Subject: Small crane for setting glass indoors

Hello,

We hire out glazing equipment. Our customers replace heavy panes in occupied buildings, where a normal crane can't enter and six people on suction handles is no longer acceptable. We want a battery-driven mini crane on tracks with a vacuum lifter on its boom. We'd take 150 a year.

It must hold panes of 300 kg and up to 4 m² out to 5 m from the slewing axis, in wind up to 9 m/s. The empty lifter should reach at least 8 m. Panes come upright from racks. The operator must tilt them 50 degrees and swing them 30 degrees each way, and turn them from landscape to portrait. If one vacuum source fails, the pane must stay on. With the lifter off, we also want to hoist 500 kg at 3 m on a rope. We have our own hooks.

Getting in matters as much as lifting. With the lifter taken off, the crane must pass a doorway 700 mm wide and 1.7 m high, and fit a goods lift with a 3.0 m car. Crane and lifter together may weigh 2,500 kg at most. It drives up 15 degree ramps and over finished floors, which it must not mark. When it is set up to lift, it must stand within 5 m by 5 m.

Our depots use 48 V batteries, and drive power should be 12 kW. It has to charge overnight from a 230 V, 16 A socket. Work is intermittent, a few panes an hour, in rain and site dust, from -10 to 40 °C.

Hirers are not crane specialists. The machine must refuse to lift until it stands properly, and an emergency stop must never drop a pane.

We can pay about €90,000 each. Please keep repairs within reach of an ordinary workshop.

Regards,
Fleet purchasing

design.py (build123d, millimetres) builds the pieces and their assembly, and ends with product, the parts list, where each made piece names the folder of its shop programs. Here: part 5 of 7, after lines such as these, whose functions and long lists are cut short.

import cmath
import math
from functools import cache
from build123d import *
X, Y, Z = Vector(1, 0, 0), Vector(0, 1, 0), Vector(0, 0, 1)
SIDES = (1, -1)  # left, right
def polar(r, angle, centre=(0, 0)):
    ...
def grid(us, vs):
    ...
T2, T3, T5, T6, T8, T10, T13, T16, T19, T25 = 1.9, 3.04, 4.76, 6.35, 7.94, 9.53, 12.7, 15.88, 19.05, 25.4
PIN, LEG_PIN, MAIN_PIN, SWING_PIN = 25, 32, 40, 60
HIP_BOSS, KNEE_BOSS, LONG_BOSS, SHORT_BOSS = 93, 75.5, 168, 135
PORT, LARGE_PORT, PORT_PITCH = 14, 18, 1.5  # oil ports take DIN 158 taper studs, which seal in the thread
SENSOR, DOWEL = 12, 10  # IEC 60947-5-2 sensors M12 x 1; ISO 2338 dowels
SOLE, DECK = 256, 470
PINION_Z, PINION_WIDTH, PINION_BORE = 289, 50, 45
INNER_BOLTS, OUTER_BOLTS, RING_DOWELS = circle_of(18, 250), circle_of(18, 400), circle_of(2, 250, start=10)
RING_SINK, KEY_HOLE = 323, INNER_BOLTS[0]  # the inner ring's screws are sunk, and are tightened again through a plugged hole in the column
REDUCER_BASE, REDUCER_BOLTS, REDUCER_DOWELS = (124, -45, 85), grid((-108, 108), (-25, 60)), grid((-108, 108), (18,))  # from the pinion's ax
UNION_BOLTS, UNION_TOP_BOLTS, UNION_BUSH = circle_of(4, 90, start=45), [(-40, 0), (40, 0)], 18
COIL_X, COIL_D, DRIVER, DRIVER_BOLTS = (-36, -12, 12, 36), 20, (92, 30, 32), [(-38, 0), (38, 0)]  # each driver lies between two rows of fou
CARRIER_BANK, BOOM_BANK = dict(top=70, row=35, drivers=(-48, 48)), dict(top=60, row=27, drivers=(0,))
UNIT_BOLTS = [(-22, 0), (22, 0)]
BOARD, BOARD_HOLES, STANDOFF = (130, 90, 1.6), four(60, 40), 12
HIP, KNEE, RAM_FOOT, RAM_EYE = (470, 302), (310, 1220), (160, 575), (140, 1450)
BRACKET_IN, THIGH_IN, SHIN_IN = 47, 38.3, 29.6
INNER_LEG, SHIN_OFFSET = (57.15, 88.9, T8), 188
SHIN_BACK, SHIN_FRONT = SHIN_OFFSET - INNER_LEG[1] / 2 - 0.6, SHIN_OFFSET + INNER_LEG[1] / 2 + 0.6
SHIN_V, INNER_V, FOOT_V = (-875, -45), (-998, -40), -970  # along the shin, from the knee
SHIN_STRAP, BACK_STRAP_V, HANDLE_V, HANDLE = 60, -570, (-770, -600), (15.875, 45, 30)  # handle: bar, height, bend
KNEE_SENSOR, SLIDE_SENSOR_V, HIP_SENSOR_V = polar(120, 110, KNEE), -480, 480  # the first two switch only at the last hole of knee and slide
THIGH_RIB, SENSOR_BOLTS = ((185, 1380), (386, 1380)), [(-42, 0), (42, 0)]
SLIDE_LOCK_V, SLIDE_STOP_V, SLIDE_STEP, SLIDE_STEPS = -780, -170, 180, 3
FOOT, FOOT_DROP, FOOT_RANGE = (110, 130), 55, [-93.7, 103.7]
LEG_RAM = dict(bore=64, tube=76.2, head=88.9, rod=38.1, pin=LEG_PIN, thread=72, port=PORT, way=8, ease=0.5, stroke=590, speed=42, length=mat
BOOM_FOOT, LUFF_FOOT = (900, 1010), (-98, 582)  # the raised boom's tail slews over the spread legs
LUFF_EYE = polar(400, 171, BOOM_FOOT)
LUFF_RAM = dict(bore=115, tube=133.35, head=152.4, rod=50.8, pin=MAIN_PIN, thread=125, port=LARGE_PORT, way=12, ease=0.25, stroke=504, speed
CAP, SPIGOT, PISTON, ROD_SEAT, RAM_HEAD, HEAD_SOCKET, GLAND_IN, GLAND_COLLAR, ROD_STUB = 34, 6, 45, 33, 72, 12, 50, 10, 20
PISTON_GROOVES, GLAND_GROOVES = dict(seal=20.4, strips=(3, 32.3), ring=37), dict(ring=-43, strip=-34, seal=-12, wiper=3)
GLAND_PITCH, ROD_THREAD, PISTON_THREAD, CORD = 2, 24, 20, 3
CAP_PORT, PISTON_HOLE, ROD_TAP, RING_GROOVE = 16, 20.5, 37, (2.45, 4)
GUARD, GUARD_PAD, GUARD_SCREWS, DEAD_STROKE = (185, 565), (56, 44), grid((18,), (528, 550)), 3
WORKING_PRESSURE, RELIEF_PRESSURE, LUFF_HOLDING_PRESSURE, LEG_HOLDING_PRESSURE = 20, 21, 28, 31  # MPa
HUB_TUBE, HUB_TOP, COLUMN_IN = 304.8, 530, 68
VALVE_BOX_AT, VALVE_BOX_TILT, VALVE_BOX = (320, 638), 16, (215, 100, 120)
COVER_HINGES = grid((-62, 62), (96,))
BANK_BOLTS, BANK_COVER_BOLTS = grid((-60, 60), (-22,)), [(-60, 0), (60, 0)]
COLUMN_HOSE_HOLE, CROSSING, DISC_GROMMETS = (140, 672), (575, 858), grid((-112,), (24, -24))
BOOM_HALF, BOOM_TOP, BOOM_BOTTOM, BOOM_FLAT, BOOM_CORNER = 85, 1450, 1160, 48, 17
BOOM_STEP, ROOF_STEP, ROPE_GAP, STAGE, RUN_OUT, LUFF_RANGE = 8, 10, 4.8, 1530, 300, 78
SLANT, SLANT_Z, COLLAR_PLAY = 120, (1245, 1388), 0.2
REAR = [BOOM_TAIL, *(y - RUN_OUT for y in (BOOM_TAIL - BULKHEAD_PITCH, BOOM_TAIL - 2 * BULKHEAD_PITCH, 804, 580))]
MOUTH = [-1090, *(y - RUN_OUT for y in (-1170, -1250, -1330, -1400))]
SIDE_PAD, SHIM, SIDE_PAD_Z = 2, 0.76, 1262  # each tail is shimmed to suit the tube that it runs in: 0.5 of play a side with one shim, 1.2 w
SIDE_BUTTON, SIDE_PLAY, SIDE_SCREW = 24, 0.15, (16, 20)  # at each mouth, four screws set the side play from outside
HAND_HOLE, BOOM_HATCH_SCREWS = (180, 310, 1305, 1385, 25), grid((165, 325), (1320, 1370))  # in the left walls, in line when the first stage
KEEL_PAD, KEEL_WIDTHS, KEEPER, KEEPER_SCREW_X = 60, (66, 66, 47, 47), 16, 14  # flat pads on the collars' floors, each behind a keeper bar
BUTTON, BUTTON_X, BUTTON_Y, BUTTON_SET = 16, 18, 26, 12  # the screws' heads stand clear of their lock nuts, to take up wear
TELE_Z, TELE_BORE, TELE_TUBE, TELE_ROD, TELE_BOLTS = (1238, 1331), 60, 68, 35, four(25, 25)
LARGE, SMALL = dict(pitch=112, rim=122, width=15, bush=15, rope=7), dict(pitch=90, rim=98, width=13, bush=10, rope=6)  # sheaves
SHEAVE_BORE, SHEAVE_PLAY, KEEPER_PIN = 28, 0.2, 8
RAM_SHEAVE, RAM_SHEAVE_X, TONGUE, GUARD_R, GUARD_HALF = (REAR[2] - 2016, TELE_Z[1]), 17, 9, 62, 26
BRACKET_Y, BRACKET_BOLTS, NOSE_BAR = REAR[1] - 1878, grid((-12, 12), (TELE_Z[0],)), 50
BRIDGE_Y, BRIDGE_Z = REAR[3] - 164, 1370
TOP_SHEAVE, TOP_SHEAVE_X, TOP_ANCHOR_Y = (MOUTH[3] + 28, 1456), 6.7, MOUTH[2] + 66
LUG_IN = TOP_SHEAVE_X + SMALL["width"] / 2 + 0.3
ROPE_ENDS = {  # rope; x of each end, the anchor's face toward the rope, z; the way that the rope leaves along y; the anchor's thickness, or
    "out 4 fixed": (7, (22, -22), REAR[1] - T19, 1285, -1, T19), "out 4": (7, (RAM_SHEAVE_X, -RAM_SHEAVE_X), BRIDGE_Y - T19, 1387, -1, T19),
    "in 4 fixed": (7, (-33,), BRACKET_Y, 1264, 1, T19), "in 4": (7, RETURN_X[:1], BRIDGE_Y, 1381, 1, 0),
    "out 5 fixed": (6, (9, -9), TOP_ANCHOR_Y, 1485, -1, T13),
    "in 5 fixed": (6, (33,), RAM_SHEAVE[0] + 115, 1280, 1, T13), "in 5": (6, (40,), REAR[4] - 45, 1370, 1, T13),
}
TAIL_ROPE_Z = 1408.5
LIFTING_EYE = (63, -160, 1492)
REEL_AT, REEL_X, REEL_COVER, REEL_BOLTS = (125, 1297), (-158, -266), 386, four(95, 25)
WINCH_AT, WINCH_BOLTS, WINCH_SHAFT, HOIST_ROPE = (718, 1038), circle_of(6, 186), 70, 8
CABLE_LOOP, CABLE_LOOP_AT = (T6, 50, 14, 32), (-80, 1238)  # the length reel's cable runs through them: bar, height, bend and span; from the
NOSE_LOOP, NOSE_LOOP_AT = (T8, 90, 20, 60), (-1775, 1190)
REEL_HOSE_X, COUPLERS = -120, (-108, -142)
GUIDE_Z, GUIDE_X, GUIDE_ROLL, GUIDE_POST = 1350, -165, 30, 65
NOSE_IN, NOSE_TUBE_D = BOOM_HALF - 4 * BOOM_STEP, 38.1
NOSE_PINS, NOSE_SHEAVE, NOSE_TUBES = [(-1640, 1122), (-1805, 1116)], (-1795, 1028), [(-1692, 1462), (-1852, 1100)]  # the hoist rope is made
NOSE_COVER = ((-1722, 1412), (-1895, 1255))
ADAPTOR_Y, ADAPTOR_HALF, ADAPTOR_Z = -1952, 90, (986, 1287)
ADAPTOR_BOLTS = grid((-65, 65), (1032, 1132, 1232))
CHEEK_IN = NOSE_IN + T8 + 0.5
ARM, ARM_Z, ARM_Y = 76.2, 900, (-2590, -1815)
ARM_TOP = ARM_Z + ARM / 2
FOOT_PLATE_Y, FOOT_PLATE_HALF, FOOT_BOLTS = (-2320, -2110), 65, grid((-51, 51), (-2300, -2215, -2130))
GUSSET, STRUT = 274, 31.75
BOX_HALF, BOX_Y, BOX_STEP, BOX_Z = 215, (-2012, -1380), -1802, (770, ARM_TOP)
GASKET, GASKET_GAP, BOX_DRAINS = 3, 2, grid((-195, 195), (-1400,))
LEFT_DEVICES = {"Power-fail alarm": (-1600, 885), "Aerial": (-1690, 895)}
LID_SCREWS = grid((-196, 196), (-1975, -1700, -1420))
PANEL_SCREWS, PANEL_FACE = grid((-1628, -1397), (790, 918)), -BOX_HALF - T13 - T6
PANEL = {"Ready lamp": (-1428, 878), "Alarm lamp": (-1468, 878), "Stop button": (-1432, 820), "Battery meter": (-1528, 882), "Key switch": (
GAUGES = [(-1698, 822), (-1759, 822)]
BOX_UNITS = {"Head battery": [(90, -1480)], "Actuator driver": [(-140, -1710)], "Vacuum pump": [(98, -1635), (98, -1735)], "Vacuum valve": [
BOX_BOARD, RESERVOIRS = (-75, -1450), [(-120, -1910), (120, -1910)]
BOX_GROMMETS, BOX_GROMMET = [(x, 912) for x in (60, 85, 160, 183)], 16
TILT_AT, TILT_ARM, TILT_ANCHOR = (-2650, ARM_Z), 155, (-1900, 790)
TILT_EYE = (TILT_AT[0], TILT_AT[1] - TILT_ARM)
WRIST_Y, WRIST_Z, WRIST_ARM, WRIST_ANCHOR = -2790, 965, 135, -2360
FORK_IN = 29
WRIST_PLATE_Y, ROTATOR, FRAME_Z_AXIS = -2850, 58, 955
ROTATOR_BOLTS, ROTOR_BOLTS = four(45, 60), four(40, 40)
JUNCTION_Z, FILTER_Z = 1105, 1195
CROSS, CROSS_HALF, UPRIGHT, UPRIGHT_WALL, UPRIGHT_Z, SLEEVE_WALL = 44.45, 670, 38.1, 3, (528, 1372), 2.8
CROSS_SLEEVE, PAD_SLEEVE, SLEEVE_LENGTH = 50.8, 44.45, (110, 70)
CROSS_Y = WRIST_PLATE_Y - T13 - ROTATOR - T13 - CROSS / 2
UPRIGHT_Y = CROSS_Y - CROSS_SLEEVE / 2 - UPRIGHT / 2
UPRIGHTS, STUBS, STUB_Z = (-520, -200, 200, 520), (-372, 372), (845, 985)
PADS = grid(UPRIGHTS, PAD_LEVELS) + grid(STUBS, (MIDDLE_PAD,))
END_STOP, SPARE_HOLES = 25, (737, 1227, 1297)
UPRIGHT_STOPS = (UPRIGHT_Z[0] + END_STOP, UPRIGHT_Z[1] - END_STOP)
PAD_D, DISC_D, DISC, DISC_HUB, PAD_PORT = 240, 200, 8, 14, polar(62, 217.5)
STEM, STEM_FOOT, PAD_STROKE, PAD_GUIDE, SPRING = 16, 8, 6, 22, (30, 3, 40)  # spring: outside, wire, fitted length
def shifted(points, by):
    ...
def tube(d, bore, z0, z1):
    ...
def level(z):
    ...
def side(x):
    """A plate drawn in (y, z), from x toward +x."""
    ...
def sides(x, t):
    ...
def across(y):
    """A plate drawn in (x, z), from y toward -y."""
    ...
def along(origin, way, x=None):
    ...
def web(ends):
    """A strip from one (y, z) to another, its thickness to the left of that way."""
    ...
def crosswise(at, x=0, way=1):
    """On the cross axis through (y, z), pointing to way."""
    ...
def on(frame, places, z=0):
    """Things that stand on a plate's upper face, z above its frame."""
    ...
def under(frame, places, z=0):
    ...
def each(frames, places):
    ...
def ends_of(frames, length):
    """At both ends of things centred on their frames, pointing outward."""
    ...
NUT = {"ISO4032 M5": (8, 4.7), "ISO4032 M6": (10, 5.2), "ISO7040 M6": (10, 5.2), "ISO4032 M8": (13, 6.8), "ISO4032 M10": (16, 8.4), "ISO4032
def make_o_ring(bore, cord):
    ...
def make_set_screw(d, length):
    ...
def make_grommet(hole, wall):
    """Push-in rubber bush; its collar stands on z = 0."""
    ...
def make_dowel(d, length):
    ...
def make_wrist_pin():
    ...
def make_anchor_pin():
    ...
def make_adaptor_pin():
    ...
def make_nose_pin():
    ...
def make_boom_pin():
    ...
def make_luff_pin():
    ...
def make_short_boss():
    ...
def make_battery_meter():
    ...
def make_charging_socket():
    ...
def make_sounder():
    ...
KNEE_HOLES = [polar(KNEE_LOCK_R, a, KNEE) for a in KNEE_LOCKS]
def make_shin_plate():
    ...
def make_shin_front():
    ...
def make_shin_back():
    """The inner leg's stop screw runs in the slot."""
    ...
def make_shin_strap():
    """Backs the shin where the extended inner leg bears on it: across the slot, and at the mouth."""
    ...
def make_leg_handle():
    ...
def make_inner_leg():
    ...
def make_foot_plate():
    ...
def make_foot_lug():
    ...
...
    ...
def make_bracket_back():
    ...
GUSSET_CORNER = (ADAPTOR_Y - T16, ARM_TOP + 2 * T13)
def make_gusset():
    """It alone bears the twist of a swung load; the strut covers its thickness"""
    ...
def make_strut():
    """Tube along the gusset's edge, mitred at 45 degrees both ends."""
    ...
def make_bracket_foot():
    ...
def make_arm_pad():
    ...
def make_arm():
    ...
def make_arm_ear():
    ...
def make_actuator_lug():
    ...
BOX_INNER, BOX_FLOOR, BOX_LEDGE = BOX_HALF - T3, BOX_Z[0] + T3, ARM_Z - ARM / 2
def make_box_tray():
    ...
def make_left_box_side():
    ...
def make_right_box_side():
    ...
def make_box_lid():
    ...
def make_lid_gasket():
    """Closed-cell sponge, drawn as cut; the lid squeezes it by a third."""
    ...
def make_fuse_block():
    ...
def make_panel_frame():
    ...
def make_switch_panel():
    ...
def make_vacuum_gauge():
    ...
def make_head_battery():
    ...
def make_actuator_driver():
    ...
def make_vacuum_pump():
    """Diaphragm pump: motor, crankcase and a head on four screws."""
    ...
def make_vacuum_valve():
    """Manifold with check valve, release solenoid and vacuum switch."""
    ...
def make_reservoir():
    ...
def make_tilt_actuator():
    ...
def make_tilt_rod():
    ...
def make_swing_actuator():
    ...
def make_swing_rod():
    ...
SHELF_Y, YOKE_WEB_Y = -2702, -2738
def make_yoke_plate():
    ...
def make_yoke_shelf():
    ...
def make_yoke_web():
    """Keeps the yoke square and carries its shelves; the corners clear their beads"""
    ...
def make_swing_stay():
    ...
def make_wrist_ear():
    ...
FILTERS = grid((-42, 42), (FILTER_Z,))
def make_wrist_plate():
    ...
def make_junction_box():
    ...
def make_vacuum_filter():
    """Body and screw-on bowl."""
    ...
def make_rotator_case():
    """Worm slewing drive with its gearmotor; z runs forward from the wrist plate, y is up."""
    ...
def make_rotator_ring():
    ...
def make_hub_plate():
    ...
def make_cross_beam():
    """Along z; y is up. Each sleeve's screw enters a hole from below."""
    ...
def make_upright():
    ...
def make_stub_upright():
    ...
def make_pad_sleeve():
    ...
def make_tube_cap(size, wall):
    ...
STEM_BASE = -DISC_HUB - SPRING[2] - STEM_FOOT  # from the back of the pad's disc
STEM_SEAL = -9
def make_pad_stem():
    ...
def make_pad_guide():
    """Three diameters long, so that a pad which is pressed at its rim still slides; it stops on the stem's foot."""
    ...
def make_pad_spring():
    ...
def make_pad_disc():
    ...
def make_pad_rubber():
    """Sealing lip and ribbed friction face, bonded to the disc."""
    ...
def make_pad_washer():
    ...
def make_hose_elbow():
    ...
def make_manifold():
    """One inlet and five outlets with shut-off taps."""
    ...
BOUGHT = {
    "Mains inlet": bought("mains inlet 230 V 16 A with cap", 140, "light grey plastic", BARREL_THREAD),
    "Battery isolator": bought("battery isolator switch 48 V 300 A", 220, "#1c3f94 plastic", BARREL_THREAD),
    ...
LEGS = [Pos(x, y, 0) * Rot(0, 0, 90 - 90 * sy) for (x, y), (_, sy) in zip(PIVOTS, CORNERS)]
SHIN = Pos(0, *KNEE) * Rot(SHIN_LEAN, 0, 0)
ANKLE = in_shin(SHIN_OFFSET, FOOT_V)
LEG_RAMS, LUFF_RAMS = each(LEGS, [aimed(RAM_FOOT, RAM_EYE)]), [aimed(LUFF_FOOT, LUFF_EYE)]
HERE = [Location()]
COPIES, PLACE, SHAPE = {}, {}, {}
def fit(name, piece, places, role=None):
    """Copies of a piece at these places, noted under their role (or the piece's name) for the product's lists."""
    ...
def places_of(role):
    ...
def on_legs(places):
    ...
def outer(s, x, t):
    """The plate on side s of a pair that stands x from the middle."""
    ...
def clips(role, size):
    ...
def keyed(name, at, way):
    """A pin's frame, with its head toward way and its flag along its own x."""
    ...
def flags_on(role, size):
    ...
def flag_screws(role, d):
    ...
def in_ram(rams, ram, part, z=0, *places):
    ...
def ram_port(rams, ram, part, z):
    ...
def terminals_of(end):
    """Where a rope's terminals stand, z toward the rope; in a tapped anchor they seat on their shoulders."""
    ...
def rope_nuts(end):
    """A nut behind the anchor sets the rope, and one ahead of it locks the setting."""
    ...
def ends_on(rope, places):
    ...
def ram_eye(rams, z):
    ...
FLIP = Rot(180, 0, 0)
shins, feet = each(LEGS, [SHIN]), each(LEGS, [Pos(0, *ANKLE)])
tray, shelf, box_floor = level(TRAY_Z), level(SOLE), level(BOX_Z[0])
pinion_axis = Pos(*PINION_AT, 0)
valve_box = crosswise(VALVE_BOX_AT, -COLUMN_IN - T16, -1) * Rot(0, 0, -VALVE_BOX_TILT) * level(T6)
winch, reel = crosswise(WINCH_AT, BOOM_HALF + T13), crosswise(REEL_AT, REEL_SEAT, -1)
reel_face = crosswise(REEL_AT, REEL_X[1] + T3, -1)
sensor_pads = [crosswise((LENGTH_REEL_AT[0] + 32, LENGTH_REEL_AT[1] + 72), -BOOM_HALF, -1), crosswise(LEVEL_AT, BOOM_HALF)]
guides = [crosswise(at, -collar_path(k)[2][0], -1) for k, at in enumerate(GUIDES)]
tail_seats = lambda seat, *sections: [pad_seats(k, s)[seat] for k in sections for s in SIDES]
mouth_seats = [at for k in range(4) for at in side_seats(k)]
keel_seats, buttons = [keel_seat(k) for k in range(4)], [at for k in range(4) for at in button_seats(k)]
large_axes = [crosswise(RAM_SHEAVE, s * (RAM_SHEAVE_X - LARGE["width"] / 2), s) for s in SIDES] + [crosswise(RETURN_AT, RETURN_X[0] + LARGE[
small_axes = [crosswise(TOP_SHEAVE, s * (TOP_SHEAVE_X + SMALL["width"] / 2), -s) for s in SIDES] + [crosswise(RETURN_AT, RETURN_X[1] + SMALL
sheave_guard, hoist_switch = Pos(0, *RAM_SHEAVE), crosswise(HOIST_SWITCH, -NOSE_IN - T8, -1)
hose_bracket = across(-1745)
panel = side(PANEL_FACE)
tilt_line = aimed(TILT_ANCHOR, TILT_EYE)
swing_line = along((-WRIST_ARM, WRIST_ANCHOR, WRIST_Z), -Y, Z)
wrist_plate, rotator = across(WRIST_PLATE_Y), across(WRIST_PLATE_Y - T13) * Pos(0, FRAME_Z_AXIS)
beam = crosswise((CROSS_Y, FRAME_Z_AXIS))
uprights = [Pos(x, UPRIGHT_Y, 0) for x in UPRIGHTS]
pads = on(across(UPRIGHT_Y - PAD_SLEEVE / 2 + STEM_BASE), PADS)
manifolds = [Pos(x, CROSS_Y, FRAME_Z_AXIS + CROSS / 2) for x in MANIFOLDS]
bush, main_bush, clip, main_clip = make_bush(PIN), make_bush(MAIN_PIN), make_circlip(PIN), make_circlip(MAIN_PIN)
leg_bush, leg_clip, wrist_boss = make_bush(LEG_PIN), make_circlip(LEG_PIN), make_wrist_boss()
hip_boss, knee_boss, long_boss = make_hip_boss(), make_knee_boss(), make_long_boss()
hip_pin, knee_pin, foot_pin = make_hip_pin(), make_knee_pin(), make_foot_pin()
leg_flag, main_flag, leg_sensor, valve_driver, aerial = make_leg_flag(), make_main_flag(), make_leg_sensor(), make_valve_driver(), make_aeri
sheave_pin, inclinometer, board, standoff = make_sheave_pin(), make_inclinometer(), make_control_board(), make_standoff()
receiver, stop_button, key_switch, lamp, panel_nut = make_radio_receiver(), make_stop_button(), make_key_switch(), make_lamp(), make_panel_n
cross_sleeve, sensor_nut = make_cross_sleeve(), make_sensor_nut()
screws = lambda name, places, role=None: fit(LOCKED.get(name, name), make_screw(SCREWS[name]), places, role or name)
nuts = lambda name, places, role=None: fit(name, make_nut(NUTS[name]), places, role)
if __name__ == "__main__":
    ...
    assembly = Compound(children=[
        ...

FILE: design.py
        *fit("Knee lock pin", make_lock_pin("knee"), on_legs(lambda out: [crosswise(KNEE_HOLES[1], out * (THIGH_IN + T8), out)]), "knee lock"),  # Knee lock pin
        *fit("Shin plate", make_shin_plate(), each(shins, sides(SHIN_IN, T8))),  # Shin plate
        *fit("Shin front", make_shin_front(), each(shins, [across(SHIN_FRONT + T6)])),  # Shin front
        *fit("Shin back", make_shin_back(), each(shins, [across(SHIN_BACK)])),  # Shin back
        *fit("Shin strap", make_shin_strap(), each(shins, on(across(SHIN_BACK - T6), [(0, BACK_STRAP_V)]) + under(across(SHIN_FRONT + T6), [(0, SHIN_V[0] + SHIN_STRAP / 2)]))),  # Shin strap
        *fit("Leg handle", make_leg_handle(), each(shins, [along((0, SHIN_FRONT + T6, HANDLE_V[0]), Y, Z)])),  # Leg handle
        *fit("Leg sensor", leg_sensor, on_legs(lambda out: [SHIN * crosswise((SHIN_OFFSET, SLIDE_SENSOR_V), -out * SHIN_IN, -out)]), "slide sensor"),  # Leg sensor
        *fit("Sensor nut", sensor_nut, each(places_of("slide sensor"), [level(T8)]), "slide sensor nut"),  # Sensor nut
        *fit("Knee boss", knee_boss, each(LEGS, [crosswise(KNEE)]), "shin boss"),  # Knee boss
        *fit("Leg bush", leg_bush, ends_of(places_of("shin boss"), KNEE_BOSS), "shin bushes"),  # Leg bush
        *fit("Slide lock pin", make_lock_pin("slide"), on_legs(lambda out: [SHIN * crosswise((SHIN_OFFSET, SLIDE_LOCK_V), out * (SHIN_IN + T8), out)]), "slide lock"),  # Slide lock pin
        *fit("Inner leg", make_inner_leg(), each(shins, [Pos(0, SHIN_OFFSET, 0)])),  # Inner leg
        *screws("Slide stop screw", each(shins, [along((0, SHIN_OFFSET - INNER_LEG[1] / 2, SLIDE_STOP_V), -Y)])),  # Slide stop screw, thread lock
        *fit("Foot plate", make_foot_plate(), each(feet, [level(-FOOT_DROP - T10)])),  # Foot plate
        *fit("Foot lug", make_foot_lug(), each(feet, sides(FORK_IN, T10))),  # Foot lug
        *fit("Foot pin", foot_pin, on_legs(lambda out: [crosswise(ANKLE, 0, out)]), "ankle pin"),  # Foot pin
        *fit("Circlip", clip, clips("ankle pin", "Foot pin"), "ankle clip"),  # Circlip

        *fit("Hip boss", hip_boss, ram_eye(LEG_RAMS, 0), "leg foot boss"),  # Hip boss
        *fit("Leg bush", leg_bush, ends_of(places_of("leg foot boss"), HIP_BOSS), "leg foot bushes"),  # Leg bush
        *fit("Leg cylinder cap", make_leg_cap(), in_ram(LEG_RAMS, LEG_RAM, "cap")),  # Leg cylinder cap
        *fit("Leg cylinder barrel", make_leg_barrel(), in_ram(LEG_RAMS, LEG_RAM, "barrel")),  # Leg cylinder barrel
        *fit("Leg cylinder head", make_leg_head(), in_ram(LEG_RAMS, LEG_RAM, "head")),  # Leg cylinder head
        *fit("Leg cylinder guard", make_ram_guard(), LEG_RAMS),  # Leg cylinder guard
        *fit("Guard pad", make_guard_pad(), each(LEG_RAMS, [GUARD_SEAT])),  # Guard pad
        *screws("Cover screw", each(places_of("Guard pad"), on(level(T10 + T3), GUARD_SCREWS)), "ram guard screws"),  # Cover screw
        *fit("Leg cylinder gland", make_leg_gland(), in_ram(LEG_RAMS, LEG_RAM, "head", RAM_HEAD)),  # Leg cylinder gland
        *fit("Leg piston", make_leg_piston(), in_ram(LEG_RAMS, LEG_RAM, "piston")),  # Leg piston
        *fit("Leg piston rod", make_leg_rod(), in_ram(LEG_RAMS, LEG_RAM, "piston", ROD_SEAT)),  # Leg piston rod
        *screws("Piston screw", in_ram(LEG_RAMS, LEG_RAM, "piston", PISTON_THREAD + 1, FLIP), "leg piston screw"),  # Piston screw, thread lock
        *fit("Leg rod end", make_leg_stub(), in_ram(LEG_RAMS, LEG_RAM, "stub")),  # Leg rod end
        *fit("Knee boss", knee_boss, ram_eye(LEG_RAMS, LEG_RAM["length"]), "leg eye boss"),  # Knee boss
        *fit("Leg bush", leg_bush, ends_of(places_of("leg eye boss"), KNEE_BOSS), "leg eye bushes"),  # Leg bush
        *fit("Leg piston seal", make_piston_seal(LEG_RAM), in_ram(LEG_RAMS, LEG_RAM, "piston", PISTON_GROOVES["seal"])),  # Leg piston seal
        *fit("Leg piston strip", make_guide_strip(LEG_RAM["bore"], 1), in_ram(LEG_RAMS, LEG_RAM, "piston", 0, *map(level, PISTON_GROOVES["strips"]))),  # Leg piston strip
        *fit("Leg gland seal", make_o_ring(60.5, CORD), in_ram(LEG_RAMS, LEG_RAM, "head", RAM_HEAD + GLAND_GROOVES["ring"] + 2)),  # Leg gland seal
        *fit("Leg rod strip", make_guide_strip(LEG_RAM["rod"], -1), in_ram(LEG_RAMS, LEG_RAM, "head", RAM_HEAD + GLAND_GROOVES["strip"])),  # Leg rod strip
        *fit("Leg rod seal", make_rod_seal(LEG_RAM), in_ram(LEG_RAMS, LEG_RAM, "head", RAM_HEAD + GLAND_GROOVES["seal"])),  # Leg rod seal
        *fit("Leg wiper", make_wiper(LEG_RAM), in_ram(LEG_RAMS, LEG_RAM, "head", RAM_HEAD + GLAND_GROOVES["wiper"])),  # Leg wiper
        *fit("Leg piston O-ring", make_o_ring(37, CORD), in_ram(LEG_RAMS, LEG_RAM, "piston", PISTON_GROOVES["ring"] + RING_GROOVE[1] / 2)),  # Leg piston O-ring
        *fit("Holding valve", make_holding_valve(), ram_port(LEG_RAMS, LEG_RAM, "cap", CAP_PORT), "leg valve"),  # Holding valve
        *fit("Port elbow", make_port_elbow(PORT), ram_port(LEG_RAMS, LEG_RAM, "head", head_port(LEG_RAM)), "leg elbow"),  # Port elbow

        *fit("Slewing ring inner", make_ring_inner(), HERE),  # Slewing ring inner
        *fit("Slewing ring gear", make_ring_outer(), HERE),  # Slewing ring gear
        *screws("Ring screw", on(level(RING_SINK), INNER_BOLTS)),  # Ring screw
        *screws("Column screw", on(level(FLANGE_TOP), OUTER_BOLTS), "column screws"),  # Column screw
        *fit("Slew reducer", make_slew_reducer(), [pinion_axis]),  # Slew reducer
        *fit("Slew shaft", make_slew_shaft(), [pinion_axis * Rot(0, 0, -90)]),  # Slew shaft
        *screws("Reducer screw", on(pinion_axis, REDUCER_BOLTS, DECK + 14)),  # Reducer screw
        *fit("Reducer dowel", make_dowel(DOWEL, 30), on(pinion_axis, REDUCER_DOWELS, DECK - 18)),  # Reducer dowel
        *fit("Ring dowel", make_dowel(DOWEL, 40), on(level(SOLE), RING_DOWELS)),  # Ring dowel
        *fit("Slew pinion", make_pinion(), [pinion_axis * level(PINION_Z) * Rot(0, 0, -90)]),  # Slew pinion
        *fit("Pinion washer", make_pinion_washer(), under(pinion_axis, [(0, 0)], PINION_Z)),  # Pinion washer
        *screws("Pinion screw", under(pinion_axis, [(0, 0)], PINION_Z - T3)),  # Pinion screw, thread lock
        *fit("Rotary union stem", make_union_stem(), HERE),  # Rotary union stem
        *fit("Rotary union sleeve", make_union_sleeve(), HERE),  # Rotary union sleeve
        *screws("Base screw", under(level(SOLE), UNION_BOLTS), "union base screws"),  # Base screw
        *fit("Union bush", make_union_bush(), on(level(UNION_TOP), UNION_TOP_BOLTS)),  # Union bush
        *screws("Union screw", on(level(HUB_TOP + 2), UNION_TOP_BOLTS)),  # Union screw
        *fit("Column flange", make_column_flange(), under(level(FLANGE_TOP), [(0, 0)])),  # Column flange
        *fit("Column hub", make_column_hub(), HERE),  # Column hub
        *fit("Column disc", make_column_disc(), [level(HUB_TOP - T25)]),  # Column disc
        *fit("Deck grommet", SHAPE["Deck grommet"], on(level(HUB_TOP), DISC_GROMMETS), "disc grommets"),  # Deck grommet
        *fit("Tube plug", make_tube_plug(), on(level(HUB_TOP), [KEY_HOLE]), "column plug"),  # Tube plug
        *fit("Column plate", make_column_plate(), sides(COLUMN_IN, T16)),  # Column plate
        *fit("Wide grommet", SHAPE["Wide grommet"], [crosswise(at, s * (COLUMN_IN + T16), s) for at, s in ((CROSSING, 1), (CROSSING, -1), (COLUMN_HOSE_HOLE, -1))], "column grommets"),  # Wide grommet
        *fit("Column web", make_column_web(), [web(COLUMN_WEB)]),  # Column web
        *fit("Upper column web", make_upper_column_web(), HERE),  # Upper column web
        *fit("Long boss", long_boss, [crosswise(BOOM_FOOT)], "column boss"),  # Long boss
        *fit("Main bush", main_bush, ends_of(places_of("column boss"), LONG_BOSS), "column bushes"),  # Main bush
        *fit("Valve plate", make_valve_plate(), [valve_box * level(-T6)]),  # Valve plate
        *fit("Boom valve bank", make_boom_valve(), [valve_box]),  # Boom valve bank
        *screws("Valve screw", under(valve_box, BANK_BOLTS, -T6)),  # Valve screw, thread lock
        *fit("Valve driver", valve_driver, [valve_box * level(BOOM_BANK["top"])], "boom driver"),  # Valve driver
        *screws("Unit screw", each(places_of("boom driver"), on(level(8), DRIVER_BOLTS)), "boom driver screws"),  # Unit screw
        *fit("Cover hinge", make_cover_hinge(), under(valve_box * across(VALVE_BOX[1] / 2), COVER_HINGES)),  # Cover hinge
        *fit("Valve cover", make_valve_cover(), [valve_box]),  # Valve cover
        *fit("Valve cover end", make_valve_cover_end(), each([valve_box], sides(VALVE_BOX[0] / 2 - T3, T3))),  # Valve cover end
        *screws("Cover screw", on(valve_box, BANK_COVER_BOLTS, VALVE_BOX[2]), "valve cover screws"),  # Cover screw
        *fit("Luff pin", make_luff_pin(), [keyed("luff foot", LUFF_FOOT, -1)]),  # Luff pin
        *fit("Main flag", main_flag, flags_on("Luff pin", "Luff pin"), "luff flag"),  # Main flag
        *screws("Flag screw", flag_screws("luff flag", MAIN_PIN), "luff flag screw"),  # Flag screw, thread lock
        *fit("Main circlip", main_clip, clips("Luff pin", "Luff pin"), "luff clip"),  # Main circlip
        *fit("Boom pin", make_boom_pin(), [keyed("boom foot", BOOM_FOOT, -1), keyed("luff eye", LUFF_EYE, -1)]),  # Boom pin
        *fit("Main flag", main_flag, flags_on("Boom pin", "Boom pin"), "boom flags"),  # Main flag
        *screws("Flag screw", flag_screws("boom flags", MAIN_PIN), "boom flag screws"),  # Flag screw, thread lock
        *fit("Main circlip", main_clip, clips("Boom pin", "Boom pin"), "boom clips"),  # Main circlip

        *fit("Short boss", make_short_boss(), ram_eye(LUFF_RAMS, 0), "luff foot boss"),  # Short boss
        *fit("Main bush", main_bush, ends_of(places_of("luff foot boss"), SHORT_BOSS), "luff foot bushes"),  # Main bush
        *fit("Luff cylinder cap", make_luff_cap(), in_ram(LUFF_RAMS, LUFF_RAM, "cap")),  # Luff cylinder cap
        *fit("Luff cylinder barrel", make_luff_barrel(), in_ram(LUFF_RAMS, LUFF_RAM, "barrel")),  # Luff cylinder barrel
        *fit("Luff cylinder head", make_luff_head(), in_ram(LUFF_RAMS, LUFF_RAM, "head")),  # Luff cylinder head
        *fit("Luff cylinder gland", make_luff_gland(), in_ram(LUFF_RAMS, LUFF_RAM, "head", RAM_HEAD)),  # Luff cylinder gland
        *fit("Luff piston", make_luff_piston(), in_ram(LUFF_RAMS, LUFF_RAM, "piston")),  # Luff piston
        *fit("Luff piston rod", make_luff_rod(), in_ram(LUFF_RAMS, LUFF_RAM, "piston", ROD_SEAT)),  # Luff piston rod
        *screws("Piston screw", in_ram(LUFF_RAMS, LUFF_RAM, "piston", PISTON_THREAD + 1, FLIP), "luff piston screw"),  # Piston screw, thread lock
        *fit("Luff rod end", make_luff_stub(), in_ram(LUFF_RAMS, LUFF_RAM, "stub")),  # Luff rod end
        *fit("Long boss", long_boss, ram_eye(LUFF_RAMS, LUFF_RAM["length"]), "luff eye boss"),  # Long boss
        *fit("Main bush", main_bush, ends_of(places_of("luff eye boss"), LONG_BOSS), "luff eye bushes"),  # Main bush
        *fit("Luff piston seal", make_piston_seal(LUFF_RAM), in_ram(LUFF_RAMS, LUFF_RAM, "piston", PISTON_GROOVES["seal"])),  # Luff piston seal
        *fit("Luff piston strip", make_guide_strip(LUFF_RAM["bore"], 1), in_ram(LUFF_RAMS, LUFF_RAM, "piston", 0, *map(level, PISTON_GROOVES["strips"]))),  # Luff piston strip
        *fit("Luff gland seal", make_o_ring(111.5, CORD), in_ram(LUFF_RAMS, LUFF_RAM, "head", RAM_HEAD + GLAND_GROOVES["ring"] + 2)),  # Luff gland seal
        *fit("Luff rod strip", make_guide_strip(LUFF_RAM["rod"], -1), in_ram(LUFF_RAMS, LUFF_RAM, "head", RAM_HEAD + GLAND_GROOVES["strip"])),  # Luff rod strip
        *fit("Luff rod seal", make_rod_seal(LUFF_RAM), in_ram(LUFF_RAMS, LUFF_RAM, "head", RAM_HEAD + GLAND_GROOVES["seal"])),  # Luff rod seal
        *fit("Luff wiper", make_wiper(LUFF_RAM), in_ram(LUFF_RAMS, LUFF_RAM, "head", RAM_HEAD + GLAND_GROOVES["wiper"])),  # Luff wiper
        *fit("Luff piston O-ring", make_o_ring(49.5, CORD), in_ram(LUFF_RAMS, LUFF_RAM, "piston", PISTON_GROOVES["ring"] + RING_GROOVE[1] / 2)),  # Luff piston O-ring
        *fit("Luff holding valve", make_luff_valve(), ram_port(LUFF_RAMS, LUFF_RAM, "cap", CAP_PORT), "luff valve"),  # Luff holding valve
        *fit("Luff elbow", make_port_elbow(LARGE_PORT), ram_port(LUFF_RAMS, LUFF_RAM, "head", head_port(LUFF_RAM)), "luff elbow"),  # Luff elbow

        *fit("Section 1 left", make_section_1_left(), HERE),  # Section 1 left
        *fit("Section 1 right", make_section_1_right(), HERE),  # Section 1 right
        *fit("Section 2 left", make_section_2_left(), HERE),  # Section 2 left
        *fit("Section 2 right", make_section_2_right(), HERE),  # Section 2 right
        *fit("Section 3 left", make_section_3_left(), HERE),  # Section 3 left
        *fit("Section 3 right", make_section_3_right(), HERE),  # Section 3 right
        *fit("Section 4 left", make_section_4_left(), HERE),  # Section 4 left
        *fit("Section 4 right", make_section_4_right(), HERE),  # Section 4 right
        *fit("Section 5 left", make_section_5_left(), HERE),  # Section 5 left
        *fit("Section 5 right", make_section_5_right(), HERE),  # Section 5 right
        *fit("Collar 1 left", make_collar_1_left(), HERE),  # Collar 1 left
        *fit("Collar 1 right", make_collar_1_right(), HERE),  # Collar 1 right
        *fit("Collar 2 left", make_collar_2_left(), HERE),  # Collar 2 left
        *fit("Collar 2 right", make_collar_2_right(), HERE),  # Collar 2 right
        *fit("Collar 3 left", make_collar_3_left(), HERE),  # Collar 3 left
        *fit("Collar 3 right", make_collar_3_right(), HERE),  # Collar 3 right
        *fit("Collar 4 left", make_collar_4_left(), HERE),  # Collar 4 left
        *fit("Collar 4 right", make_collar_4_right(), HERE),  # Collar 4 right
        *fit("Bulkhead 1", make_bulkhead_1(), [across(REAR[0])]),  # Bulkhead 1
        *fit("Bulkhead 2", make_bulkhead_2(), [across(REAR[1])]),  # Bulkhead 2
        *fit("Bulkhead 3", make_bulkhead_3(), [across(REAR[2])]),  # Bulkhead 3
        *fit("Barrel guide", make_barrel_guide(), under(across(REAR[2]), [(0, TELE_Z[0])])),  # Barrel guide
        *fit("Pad shim", make_pad_shim(), tail_seats("side", 1, 2, 3, 4)),  # Pad shim
        *fit("Side pad", make_side_pad(), each(places_of("Pad shim"), [level(SHIM)])),  # Side pad
        *fit("Wear pad", make_wear_pad(), tail_seats("top", 1, 2, 3)),  # Wear pad
        *fit("Thick wear pad", make_thick_wear_pad(), tail_seats("top", 4)),  # Thick wear pad
        *fit("Side button", make_side_button(), each(mouth_seats, [level(SIDE_PLAY)])),  # Side button
        *fit("Side screw", make_set_screw(*SIDE_SCREW), each(mouth_seats, [level(SIDE_PLAY + T6 + SIDE_SCREW[1])])),  # Side screw
        *nuts("Side nut", each(mouth_seats, [level(BOOM_STEP + COLLAR_PLAY + T6)])),  # Side nut
        *fit("Wide keel pad", make_wide_keel_pad(), keel_seats[:2]),  # Wide keel pad
        *fit("Narrow keel pad", make_narrow_keel_pad(), keel_seats[2:]),  # Narrow keel pad
        *fit("Pad keeper", make_pad_keeper(), keel_seats),  # Pad keeper
        *screws("Keeper screw", each(keel_seats, under(level(-T6), KEEPER_SCREWS))),  # Keeper screw, thread lock
        *fit("Roof button", make_roof_button(), each(buttons, [level(BUTTON_SET - 20 - T8)])),  # Roof button
        *screws("Roof screw", each(buttons, [level(BUTTON_SET)])),  # Roof screw
        *nuts("Roof nut", buttons),  # Roof nut
        *fit("First yoke", make_first_yoke(), [across(MOUTH[0] - SLANT + KEEPER + (KEEL_PAD + T10) / 2)]),  # First yoke
        *fit("Second yoke", make_second_yoke(), [across(MOUTH[1] - SLANT + KEEPER + (KEEL_PAD + T10) / 2)]),  # Second yoke
        *fit("First telescope cylinder", make_first_cylinder(), on(across(REAR[1] - T19), [(0, TELE_Z[0])])),  # First telescope cylinder
        *fit("Second telescope cylinder", make_second_cylinder(), on(across(REAR[2] - T19), [(0, TELE_Z[1])])),  # Second telescope cylinder

        *fit("First telescope rod", make_telescope_rod(), on(across(REAR[0] - T19), [(0, TELE_Z[0])])),  # First telescope rod
        *fit("Second telescope rod", make_telescope_rod(), on(across(REAR[1] - T19), [(0, TELE_Z[1])])),  # Second telescope rod
        *screws("Cylinder screw", [at for k in (0, 1) for at in under(across(REAR[k + 1]), shifted(TELE_BOLTS, (0, TELE_Z[k])))]),  # Cylinder screw, thread lock
        *screws("Rod screw", [at for k in (0, 1) for at in under(across(REAR[k]), [(0, TELE_Z[k])])]),  # Rod screw, thread lock
        *fit("Large sheave", make_large_sheave(), large_axes),  # Large sheave
        *fit("Long sheave bush", make_sheave_bush(LARGE), large_axes),  # Long sheave bush
        *fit("Circlip", clip, each(large_axes, [level(LARGE["bush"] + SHEAVE_PLAY + 0.05)]), "ram clips"),  # Circlip
        *fit("Sheave guard", make_sheave_guard(), [sheave_guard]),  # Sheave guard
        *screws("Button screw", on(sheave_guard * across(-GUARD_R), GUARD_BOLTS, T3), "guard screws"),  # Button screw, thread lock
        *fit("Small sheave", make_small_sheave(), small_axes),  # Small sheave
        *fit("Short sheave bush", make_sheave_bush(SMALL), small_axes),  # Short sheave bush
        *fit("Stub doubler", make_stub_doubler(), [side(FOURTH_WALL - T5)]),  # Stub doubler
        *fit("Stub axle", make_stub_axle(), small_axes[2:]),  # Stub axle
        *fit("Circlip", clip, [small_axes[2] * level(SMALL["bush"] + SHEAVE_PLAY + 0.05)], "return clip"),  # Circlip
        *fit("Short keeper pin", make_dowel(KEEPER_PIN, 18), [crosswise(RETURN_KEEPER, FOURTH_WALL, -1)]),  # Short keeper pin
        *fit("Rope bracket", make_rope_bracket(), [across(BRACKET_Y)]),  # Rope bracket
        *screws("Cylinder screw", on(across(BRACKET_Y), BRACKET_BOLTS, T19), "bracket screws"),  # Cylinder screw, thread lock
        *fit("Rope bridge", make_rope_bridge(), [across(BRIDGE_Y)]),  # Rope bridge
        *fit("Wall anchor", make_wall_anchor(), [across(ROPE_ENDS["in 5"][2])]),  # Wall anchor
        *fit("Tail anchor", make_tail_anchor(), [across(REAR[4] + T13)]),  # Tail anchor
        *fit("Rope stop", make_rope_stop(), under(across(REAR[4] + T13), grid((TOP_SHEAVE_X, -TOP_SHEAVE_X), (TAIL_ROPE_Z,)))),  # Rope stop
        *fit("Top anchor", make_top_anchor(), [across(TOP_ANCHOR_Y + T13)]),  # Top anchor
        *fit("Anchor gusset", make_anchor_gusset(), [side(-T10 / 2)]),  # Anchor gusset
        *fit("Large rope terminal", make_rope_terminal(7), ends_on(7, terminals_of)),  # Large rope terminal
        *nuts("Large rope nut", ends_on(7, rope_nuts)),  # Large rope nut
        *fit("Rope terminal", make_rope_terminal(6), ends_on(6, terminals_of)),  # Rope terminal
        *nuts("Rope nut", ends_on(6, rope_nuts)),  # Rope nut
        *fit("Rope lug", make_rope_lug(), sides(LUG_IN, T8)),  # Rope lug
        *fit("Long keeper pin", make_dowel(KEEPER_PIN, 40), [crosswise(TOP_KEEPER, -20)]),  # Long keeper pin
        *fit("Sheave pin", sheave_pin, [crosswise(TOP_SHEAVE, 0, -1)]),  # Sheave pin
        *fit("Circlip", clip, clips("Sheave pin", "Sheave pin"), "sheave clip"),  # Circlip
        *fit("Left foot cheek", make_left_foot_cheek(), [outer(1, BOOM_HALF, T13)]),  # Left foot cheek
        *fit("Right foot cheek", make_right_foot_cheek(), [outer(-1, BOOM_HALF, T13)]),  # Right foot cheek
        *fit("Boom hatch", make_boom_hatch(), [side(BOOM_HALF + T13)]),  # Boom hatch
        *screws("Cover screw", on(side(BOOM_HALF + T13), BOOM_HATCH_SCREWS, T2), "boom hatch screws"),  # Cover screw
        *fit("Lifting eye", make_lifting_eye(), sides(LIFTING_EYE[0] - T13, T13)),  # Lifting eye
        *fit("Winch case", make_winch_case(), [winch]),  # Winch case
        *fit("Winch drum", make_winch_drum(), [winch]),  # Winch drum
        *screws("Winch screw", on(winch, WINCH_BOLTS, 12)),  # Winch screw, thread lock
        *fit("Reel spindle", make_reel_spindle(), [reel]),  # Reel spindle
        *fit("Reel drum", make_reel_drum(), [reel]),  # Reel drum
        *fit("Reel face", make_reel_face(), [reel_face]),  # Reel face
        *fit("Reel shroud", make_reel_shroud(), [reel_face * FLIP * Rot(0, 0, 90)]),  # Reel shroud
        *fit("Reel strap", make_reel_strap(), HERE),  # Reel strap
        *screws("Button screw", on(reel_face, REEL_BOLTS, T3), "reel screws"),  # Button screw, thread lock
        *fit("Sensor pad", make_sensor_pad(), sensor_pads),  # Sensor pad
        *fit("Length reel", make_length_reel(), [sensor_pads[0] * level(T10)]),  # Length reel
        *fit("Inclinometer", inclinometer, [sensor_pads[1] * level(T10)]),  # Inclinometer
        *screws("Sensor screw", each(sensor_pads, on(level(T10 + 6), SENSOR_BOLTS))),  # Sensor screw
        *fit("Guide base", make_guide_base(), guides),  # Guide base
        *fit("Cable loop", make_cable_loop(), [along((-collar_path(k)[2][0], MOUTH[k] + CABLE_LOOP_AT[0], CABLE_LOOP_AT[1]), -X, Z) for k in range(3)]),  # Cable loop
        *fit("Guide post", make_guide_roller(), each(guides, on(level(T10), GUIDE_HOLES))),  # Guide post
        *fit("Guide plate", make_guide_plate(), each(guides, [level(T10 + GUIDE_POST)])),  # Guide plate
        *screws("Button screw", each(guides, on(level(T10 + GUIDE_POST + T6), GUIDE_HOLES)), "guide screws"),  # Button screw, thread lock
        *fit("Nose plate", make_nose_plate(), sides(NOSE_IN, T8)),  # Nose plate
        *fit("Nose tube", make_nose_tube(), [crosswise(at) for at in NOSE_TUBES]),  # Nose tube
        *fit("Nose loop", make_nose_loop(), [along((-NOSE_IN - T8, *NOSE_LOOP_AT), -X, Y)]),  # Nose loop
        *fit("Tube plug", SHAPE["Tube plug"], ends_of([crosswise(NOSE_TUBES[0])], 2 * (NOSE_IN + T8))),  # Tube plug
        *fit("Over-hoist switch", make_hoist_switch(), [hoist_switch]),  # Over-hoist switch
        *screws("Keeper screw", on(hoist_switch, UNIT_BOLTS, 6), "switch screws"),  # Keeper screw, thread lock
        *fit("Nose cover", make_nose_cover(), [web(NOSE_COVER)]),  # Nose cover
        *fit("Work light", make_work_light(), under(web(NOSE_COVER), [(0, 62)])),  # Work light
        *screws("Sensor screw", on(web(NOSE_COVER), LIGHT_BOLTS, T5), "light screws"),  # Sensor screw
        *fit("Hose bracket", make_hose_bracket(), [hose_bracket]),  # Hose bracket
        *fit("Quick coupler", make_quick_coupler(), on(hose_bracket, grid(COUPLERS, (GUIDE_Z,)), T8)),  # Quick coupler
        *fit("Nose sheave", make_nose_sheave(), [crosswise(NOSE_SHEAVE, s * NOSE_IN / 2) for s in SIDES]),  # Nose sheave
        *fit("Nose pin", make_nose_pin(), [crosswise(NOSE_SHEAVE, 0, -1)]),  # Nose pin
        *fit("Circlip", clip, clips("Nose pin", "Nose pin"), "nose clip"),  # Circlip

        *fit("Adaptor cheek", make_adaptor_cheek(), sides(CHEEK_IN, T13)),  # Adaptor cheek
        *fit("Adaptor plate", make_adaptor_plate(), [across(ADAPTOR_Y + T19)]),  # Adaptor plate
        *fit("Adaptor pin", make_adaptor_pin(), [crosswise(at, 0, -1) for at in NOSE_PINS]),  # Adaptor pin
        *fit("Circlip", clip, clips("Adaptor pin", "Adaptor pin"), "adaptor clips"),  # Circlip
        *fit("Bracket back", make_bracket_back(), [across(ADAPTOR_Y)]),  # Bracket back
        *fit("Adaptor washer", tube(30, 17, 0, 3), on(across(ADAPTOR_Y), ADAPTOR_BOLTS, T16)),  # Adaptor washer
        *screws("Adaptor bolt", on(across(ADAPTOR_Y), ADAPTOR_BOLTS, T16 + 3)),  # Adaptor bolt, thread lock
        *fit("Gusset", make_gusset(), [side(-T19 / 2)]),  # Gusset
        *fit("Strut", make_strut(), [along((0, *polar((GUSSET + STRUT / math.sqrt(2)) / math.sqrt(2), 135, GUSSET_CORNER)), (0, 1, 1), (0, -1, 1))]),  # Strut
        *fit("Bracket foot", make_bracket_foot(), [level(ARM_TOP + T13)]),  # Bracket foot
        *screws("Foot bolt", on(level(ARM_TOP + 2 * T13), FOOT_BOLTS)),  # Foot bolt, thread lock
        *fit("Arm pad", make_arm_pad(), [level(ARM_TOP)]),  # Arm pad
        *fit("Arm", make_arm(), on(across(0), [(0, ARM_Z)])),  # Arm
        *fit("Arm cap", make_tube_cap(ARM, T6), on(across(ARM_Y[0]), [(0, ARM_Z)]) + under(across(ARM_Y[1]), [(0, ARM_Z)])),  # Arm cap
        *fit("Arm ear", make_arm_ear(), sides(ARM / 2, T8)),  # Arm ear
        *fit("Actuator lug", make_actuator_lug(), sides(ARM / 2, T8)),  # Actuator lug
        *fit("Wrist boss", wrist_boss, [crosswise(TILT_AT)], "tilt boss"),  # Wrist boss
        *fit("Bush", bush, ends_of(places_of("tilt boss"), HIP_BOSS), "tilt bushes"),  # Bush
        *fit("Box tray", make_box_tray(), HERE),  # Box tray
        *fit("Left box side", make_left_box_side(), HERE),  # Left box side
        *fit("Right box side", make_right_box_side(), HERE),  # Right box side
        *fit("Box grommet", make_grommet(BOX_GROMMET, T3), on(across(BOX_Y[0]), BOX_GROMMETS)),  # Box grommet
        *fit("Lid gasket", make_lid_gasket(), [level(BOX_Z[1])]),  # Lid gasket
        *fit("Box lid", make_box_lid(), [level(BOX_Z[1] + GASKET_GAP)]),  # Box lid
        *screws("Lid screw", on(level(BOX_Z[1] + GASKET_GAP + T3), LID_SCREWS), "lid screws"),  # Lid screw
        *fit("Panel frame", make_panel_frame(), [panel * level(T6)]),  # Panel frame
        *fit("Switch panel", make_switch_panel(), [panel]),  # Switch panel
        *screws("Panel screw", under(panel, PANEL_SCREWS), "panel screws"),  # Panel screw
        *nuts("Box weld nut", under(level(BOX_Z[1] - T3), LID_SCREWS) + on(side(-BOX_INNER), PANEL_SCREWS)),  # Box weld nut
        *fit("Ready lamp", lamp, [crosswise(PANEL["Ready lamp"], PANEL_FACE, -1)]),  # Ready lamp
        *fit("Alarm lamp", lamp, [crosswise(PANEL["Alarm lamp"], PANEL_FACE, -1)]),  # Alarm lamp
        *fit("Stop button", stop_button, [crosswise(PANEL["Stop button"], PANEL_FACE, -1)], "head stop"),  # Stop button
        *fit("Battery meter", make_battery_meter(), [crosswise(PANEL["Battery meter"], PANEL_FACE, -1)]),  # Battery meter
        *fit("Key switch", key_switch, [crosswise(PANEL["Key switch"], PANEL_FACE, -1)], "head key"),  # Key switch
        *fit("Charging socket", make_charging_socket(), [crosswise(PANEL["Charging socket"], PANEL_FACE, -1)]),  # Charging socket
        *fit("Panel nut", panel_nut, on(panel, PANEL.values(), T6), "panel nuts"),  # Panel nut
        *fit("Power-fail alarm", make_sounder(), [crosswise(LEFT_DEVICES["Power-fail alarm"], BOX_HALF)]),  # Power-fail alarm
        *fit("Aerial", aerial, [crosswise(LEFT_DEVICES["Aerial"], BOX_HALF)], "head aerial"),  # Aerial
        *fit("Panel nut", panel_nut, under(side(BOX_INNER), LEFT_DEVICES.values()), "left nuts"),  # Panel nut
        *fit("Fuse block", make_fuse_block(), on(box_floor, BOX_UNITS["Fuse block"], T3)),  # Fuse block
        *fit("Vacuum gauge", make_vacuum_gauge(), [crosswise(at, -BOX_HALF, -1) for at in GAUGES]),  # Vacuum gauge
        *fit("Head battery", make_head_battery(), on(box_floor, BOX_UNITS["Head battery"], T3)),  # Head battery
        *fit("Actuator driver", make_actuator_driver(), on(box_floor, BOX_UNITS["Actuator driver"], T3)),  # Actuator driver
        *fit("Vacuum pump", make_vacuum_pump(), on(box_floor, BOX_UNITS["Vacuum pump"], T3)),  # Vacuum pump
        *fit("Vacuum valve", make_vacuum_valve(), on(box_floor, BOX_UNITS["Vacuum valve"], T3)),  # Vacuum valve
        *fit("Radio receiver", receiver, on(box_floor, BOX_UNITS["Radio receiver"], T3), "head receiver"),  # Radio receiver
        *fit("Vacuum reservoir", make_reservoir(), each(on(level(BOX_LEDGE), RESERVOIRS), [Rot(0, 0, 90)])),  # Vacuum reservoir
        *screws("Cover screw", under(box_floor, [p for places in BOX_UNITS.values() for at in places for p in shifted(UNIT_BOLTS, at)]) + each(places_of("Vacuum reservoir"), under(level(-T3), UNIT_BOLTS)), "box unit screws"),  # Cover screw
        *fit("Standoff", standoff, on(box_floor, shifted(BOARD_HOLES, BOX_BOARD)), "box standoffs"),  # Standoff
        *fit("Control board", board, on(box_floor, [BOX_BOARD], STANDOFF), "head board"),  # Control board
        *screws("Board screw", on(box_floor, shifted(BOARD_HOLES, BOX_BOARD), STANDOFF + BOARD[2]), "head board screws"),  # Board screw

        *fit("Tilt actuator", make_tilt_actuator(), [tilt_line]),  # Tilt actuator
        *fit("Tilt actuator rod", make_tilt_rod(), [tilt_line]),  # Tilt actuator rod
        *fit("Anchor pin", make_anchor_pin(), [crosswise(TILT_ANCHOR)], "anchor pin"),  # Anchor pin
        *fit("Circlip", clip, clips("anchor pin", "Anchor pin"), "anchor clip"),  # Circlip
        *fit("Yoke plate", make_yoke_plate(), sides(BRACKET_IN, T8)),  # Yoke plate
        *fit("Yoke shelf", make_yoke_shelf(), [level(WRIST_Z + BRACKET_IN), level(WRIST_Z - BRACKET_IN - T8)]),  # Yoke shelf
        *fit("Yoke web", make_yoke_web(), [across(YOKE_WEB_Y)]),  # Yoke web
        *fit("Swing stay", make_swing_stay(), [level(WRIST_Z + FORK_IN), level(WRIST_Z - FORK_IN - T10)]),  # Swing stay
        *fit("Wrist pin", make_wrist_pin(), [crosswise(TILT_AT, 0, -1), crosswise(TILT_EYE, 0, -1), Pos(0, WRIST_Y, WRIST_Z)], "yoke pins"),  # Wrist pin
        *fit("Circlip", clip, clips("yoke pins", "Wrist pin"), "yoke clips"),  # Circlip
        *fit("Swing actuator", make_swing_actuator(), [swing_line]),  # Swing actuator
        *fit("Swing actuator rod", make_swing_rod(), [swing_line]),  # Swing actuator rod
        *fit("Foot pin", foot_pin, [Pos(-WRIST_ARM, y, WRIST_Z) for y in (WRIST_ANCHOR, WRIST_Y)], "stay pins"),  # Foot pin
        *fit("Circlip", clip, clips("stay pins", "Foot pin"), "stay clips"),  # Circlip
        *fit("Wrist ear", make_wrist_ear(), [level(WRIST_Z + FORK_IN), level(WRIST_Z - FORK_IN - T10)]),  # Wrist ear
        *fit("Wrist boss", wrist_boss, [Pos(0, WRIST_Y, WRIST_Z)], "wrist boss"),  # Wrist boss
        *fit("Bush", bush, ends_of(places_of("wrist boss"), HIP_BOSS), "wrist bushes"),  # Bush
        *fit("Wrist plate", make_wrist_plate(), [wrist_plate]),  # Wrist plate
        *fit("Junction box", make_junction_box(), under(wrist_plate, [(0, JUNCTION_Z)])),  # Junction box
        *fit("Vacuum filter", make_vacuum_filter(), each(under(wrist_plate, FILTERS), [Rot(0, 0, 90)])),  # Vacuum filter
        *screws("Unit screw", each(places_of("Junction box") + places_of("Vacuum filter"), under(level(-T13), UNIT_BOLTS)), "wrist unit screws"),  # Unit screw
        *fit("Rotator case", make_rotator_case(), [rotator]),  # Rotator case
        *fit("Rotator ring", make_rotator_ring(), [rotator]),  # Rotator ring
        *screws("Rotator screw", under(rotator, ROTATOR_BOLTS, -T13), "rotator screws"),  # Rotator screw, thread lock
        *fit("Hub plate", make_hub_plate(), [rotator * level(ROTATOR)]),  # Hub plate
        *screws("Rotator screw", on(rotator, ROTOR_BOLTS, ROTATOR + T13), "hub screws"),  # Rotator screw, thread lock
        *fit("Cross beam", make_cross_beam(), [beam]),  # Cross beam
        *fit("Vacuum manifold", make_manifold(), manifolds),  # Vacuum manifold
        *screws("Unit screw", each(manifolds, on(level(14), UNIT_BOLTS)), "manifold screws"),  # Unit screw
        *fit("Cross sleeve", cross_sleeve, [beam * level(x) for x in UPRIGHTS], "upright sleeves"),  # Cross sleeve
        *fit("Cross sleeve", cross_sleeve, [beam * level(x) for x in STUBS], "stub sleeves"),  # Cross sleeve
        *nuts("Weld nut", [along((x, CROSS_Y, FRAME_Z_AXIS - CROSS_SLEEVE / 2), -Z) for x in UPRIGHTS + STUBS], "beam nuts"),  # Weld nut
        *screws("Sleeve screw", each(places_of("beam nuts"), [level(NUT["ISO4032 M6"][1])]), "beam screws"),  # Sleeve screw, thread lock
        *screws("Sleeve screw", [Pos(s * (CROSS_HALF - END_STOP), CROSS_Y, FRAME_Z_AXIS + CROSS / 2) for s in SIDES], "beam stops"),  # Sleeve screw, thread lock
        *fit("Upright", make_upright(), uprights),  # Upright
        *fit("Stub upright", make_stub_upright(), [Pos(x, UPRIGHT_Y, 0) for x in STUBS]),  # Stub upright
        *screws("Stop bolt", each(uprights, [crosswise((0, z), -UPRIGHT / 2, -1) for z in UPRIGHT_STOPS]), "upright stops"),  # Stop bolt
        *nuts("Lock nut", each(uprights, [crosswise((0, z), UPRIGHT_WALL - UPRIGHT / 2) for z in UPRIGHT_STOPS]), "stop nuts"),  # Lock nut
        *fit("Tube cap", make_tube_cap(UPRIGHT, UPRIGHT_WALL), each(uprights[1:], [level(UPRIGHT_Z[1])])),  # Tube cap
        *fit("Pad sleeve", make_pad_sleeve(), [Pos(x, UPRIGHT_Y, z) for x, z in PADS]),  # Pad sleeve
        *nuts("Weld nut", under(across(UPRIGHT_Y + PAD_SLEEVE / 2), PADS), "pad sleeve nuts"),  # Weld nut
        *screws("Sleeve screw", each(places_of("pad sleeve nuts"), [level(NUT["ISO4032 M6"][1])]), "pad sleeve screws"),  # Sleeve screw, thread lock
        *fit("Pad stem", make_pad_stem(), pads),  # Pad stem
        *fit("Stem seal", make_o_ring(12.5, 2), each(pads, [level(STEM_SEAL)])),  # Stem seal
        *fit("Pad spring", make_pad_spring(), each(pads, [level(STEM_BASE + STEM_FOOT)])),  # Pad spring
        *fit("Pad disc", make_pad_disc(), pads),  # Pad disc
        *fit("Pad guide", make_pad_guide(), pads),  # Pad guide
        *fit("Suction cup", make_pad_rubber(), pads),  # Suction cup
        *fit("Pad washer", make_pad_washer(), each(pads, [level(1)])),  # Pad washer
        *screws("Button screw", each(pads, [level(3)]), "pad screws"),  # Button screw, thread lock
        *fit("Hose elbow", make_hose_elbow(), [pad * Pos(*PAD_PORT) * FLIP * Rot(0, 0, 180 * (x > 0 or x == UPRIGHTS[0])) for pad, (x, _) in zip(pads, PADS)]),  # Hose elbow
    ])

    # ============================================================ how it is joined, moves and goes together
    bodies, joins, joints, stops, loops, couples, drives, springs, wheels = {"chassis": []}, [], [], [], [], [], [], [], []

    def share(k, n):
        """Picks, by role, the copies of number k of n like sub-assemblies."""
        return lambda *roles: [copy for role in roles for copy in COPIES[role][k * len(COPIES[role]) // n:(k + 1) * len(COPIES[role]) // n]]

    def numbers(vector):
        return [round(c, 4) + 0 for c in Vector(vector)]

    def point(frame, p=(0, 0, 0)):
        return numbers((frame * Pos(*p)).position)

    def heading(frame, way=Z):
        return numbers((frame * Pos(*way)).position - frame.position)

    def join(how, these, those):
        joins.extend([a, b, how] for a in these for b in those)

    def weld(these, those):  # MAG fillet welds, and butt welds along the boom's seams
        join("weld", these, those)

    def joint(name, kind, parent, copies, frame, way=Z, body=None, **words):
        """A body of these copies on a joint along frame's axis."""
        bodies[body or name] = copies
        joints.append({"name": name, "type": kind, "on": parent, "moves": body or name, "at": point(frame), "axis": heading(frame, way), **words})

    def stop(name, at, a, b):
        stops.append({"joint": name, "at": at, "between": [a, b]})

    def drive(name, by, rated, peak, speed, **words):
        drives.append({"joint": name, "by": by, "rated": rated, "peak": peak, "speed": speed, "brake": True, **words})

    def oil_forces(bore, bar=0):
        """Rated and peak force of a cylinder; one that works both ways is rated as it draws in, against its rod."""
        return [round(pressure * math.pi * (bore**2 - bar**2) / 4, -3) for pressure in (WORKING_PRESSURE, RELIEF_PRESSURE)]

    def put(copies, way=Z, travel=120, frame=None):
        """Steps that bring copies in along their own z, or from a way in frame."""
        ways = {}
        for copy in copies:
            ways.setdefault(tuple(heading(PLACE[copy] if frame is None else frame, way)), []).append(copy)
        return [{"put": names, "from": list(way), "travel": travel} for way, names in ways.items()]

    def bring(copies, way, travel=200):
        return put(copies, way, travel, Location())

    def lay(way, *layers, frame=Location(), travel=200):
        """Pieces that go one by one onto a jig, all from the same side."""
        return [step for layer in layers for copy in layer for step in put([copy], way, travel, frame)]

    def group(name, *steps):
        return [{"group": name, "steps": [step for part in steps for step in part]}]

    def mount(name, way, travel=400, frame=Location()):
        return put(["@" + name], way, travel, frame)

    def thread_in(copies, *moves):
        return [{"put": copies, "path": [list(move) for move in moves]}]

    def wrapped(strips):  # guide tape is cut from the roll and laid round its groove
        return [{"put": [strip], "in_place": "wound"} for strip in strips]

    def bushed(boss, bushes):
        join("press", boss, bushes)
        return put(bushes, travel=60)

    def clipped(pins, clips):
        joins.extend([pin, clip, "snap"] for pin, clip in zip(pins, clips))
        return put(clips, travel=20)

    def pinned(pins, clips, travel=240):
        return put(pins, travel=travel) + clipped(pins, clips)

    def nutted(stud, nut, travel=55):
        """A threaded piece goes in with its lock nut run on."""
        return group(stud, put([stud]), put([nut], -Z, 60)) + mount(stud, Z, travel, PLACE[stud])

    def flagged(pins, flags, locks, clips=(), travel=240):
        """Each pin goes in with its flag welded on."""
        steps = []
        for pin, flag in zip(pins, flags):
            weld([pin], [flag])
            steps += group(pin, put([pin]), put([flag], travel=20)) + mount(pin, Z, travel, PLACE[pin])
        return steps + put(locks, travel=30) + clipped(pins, clips)

    of = share(0, 1)
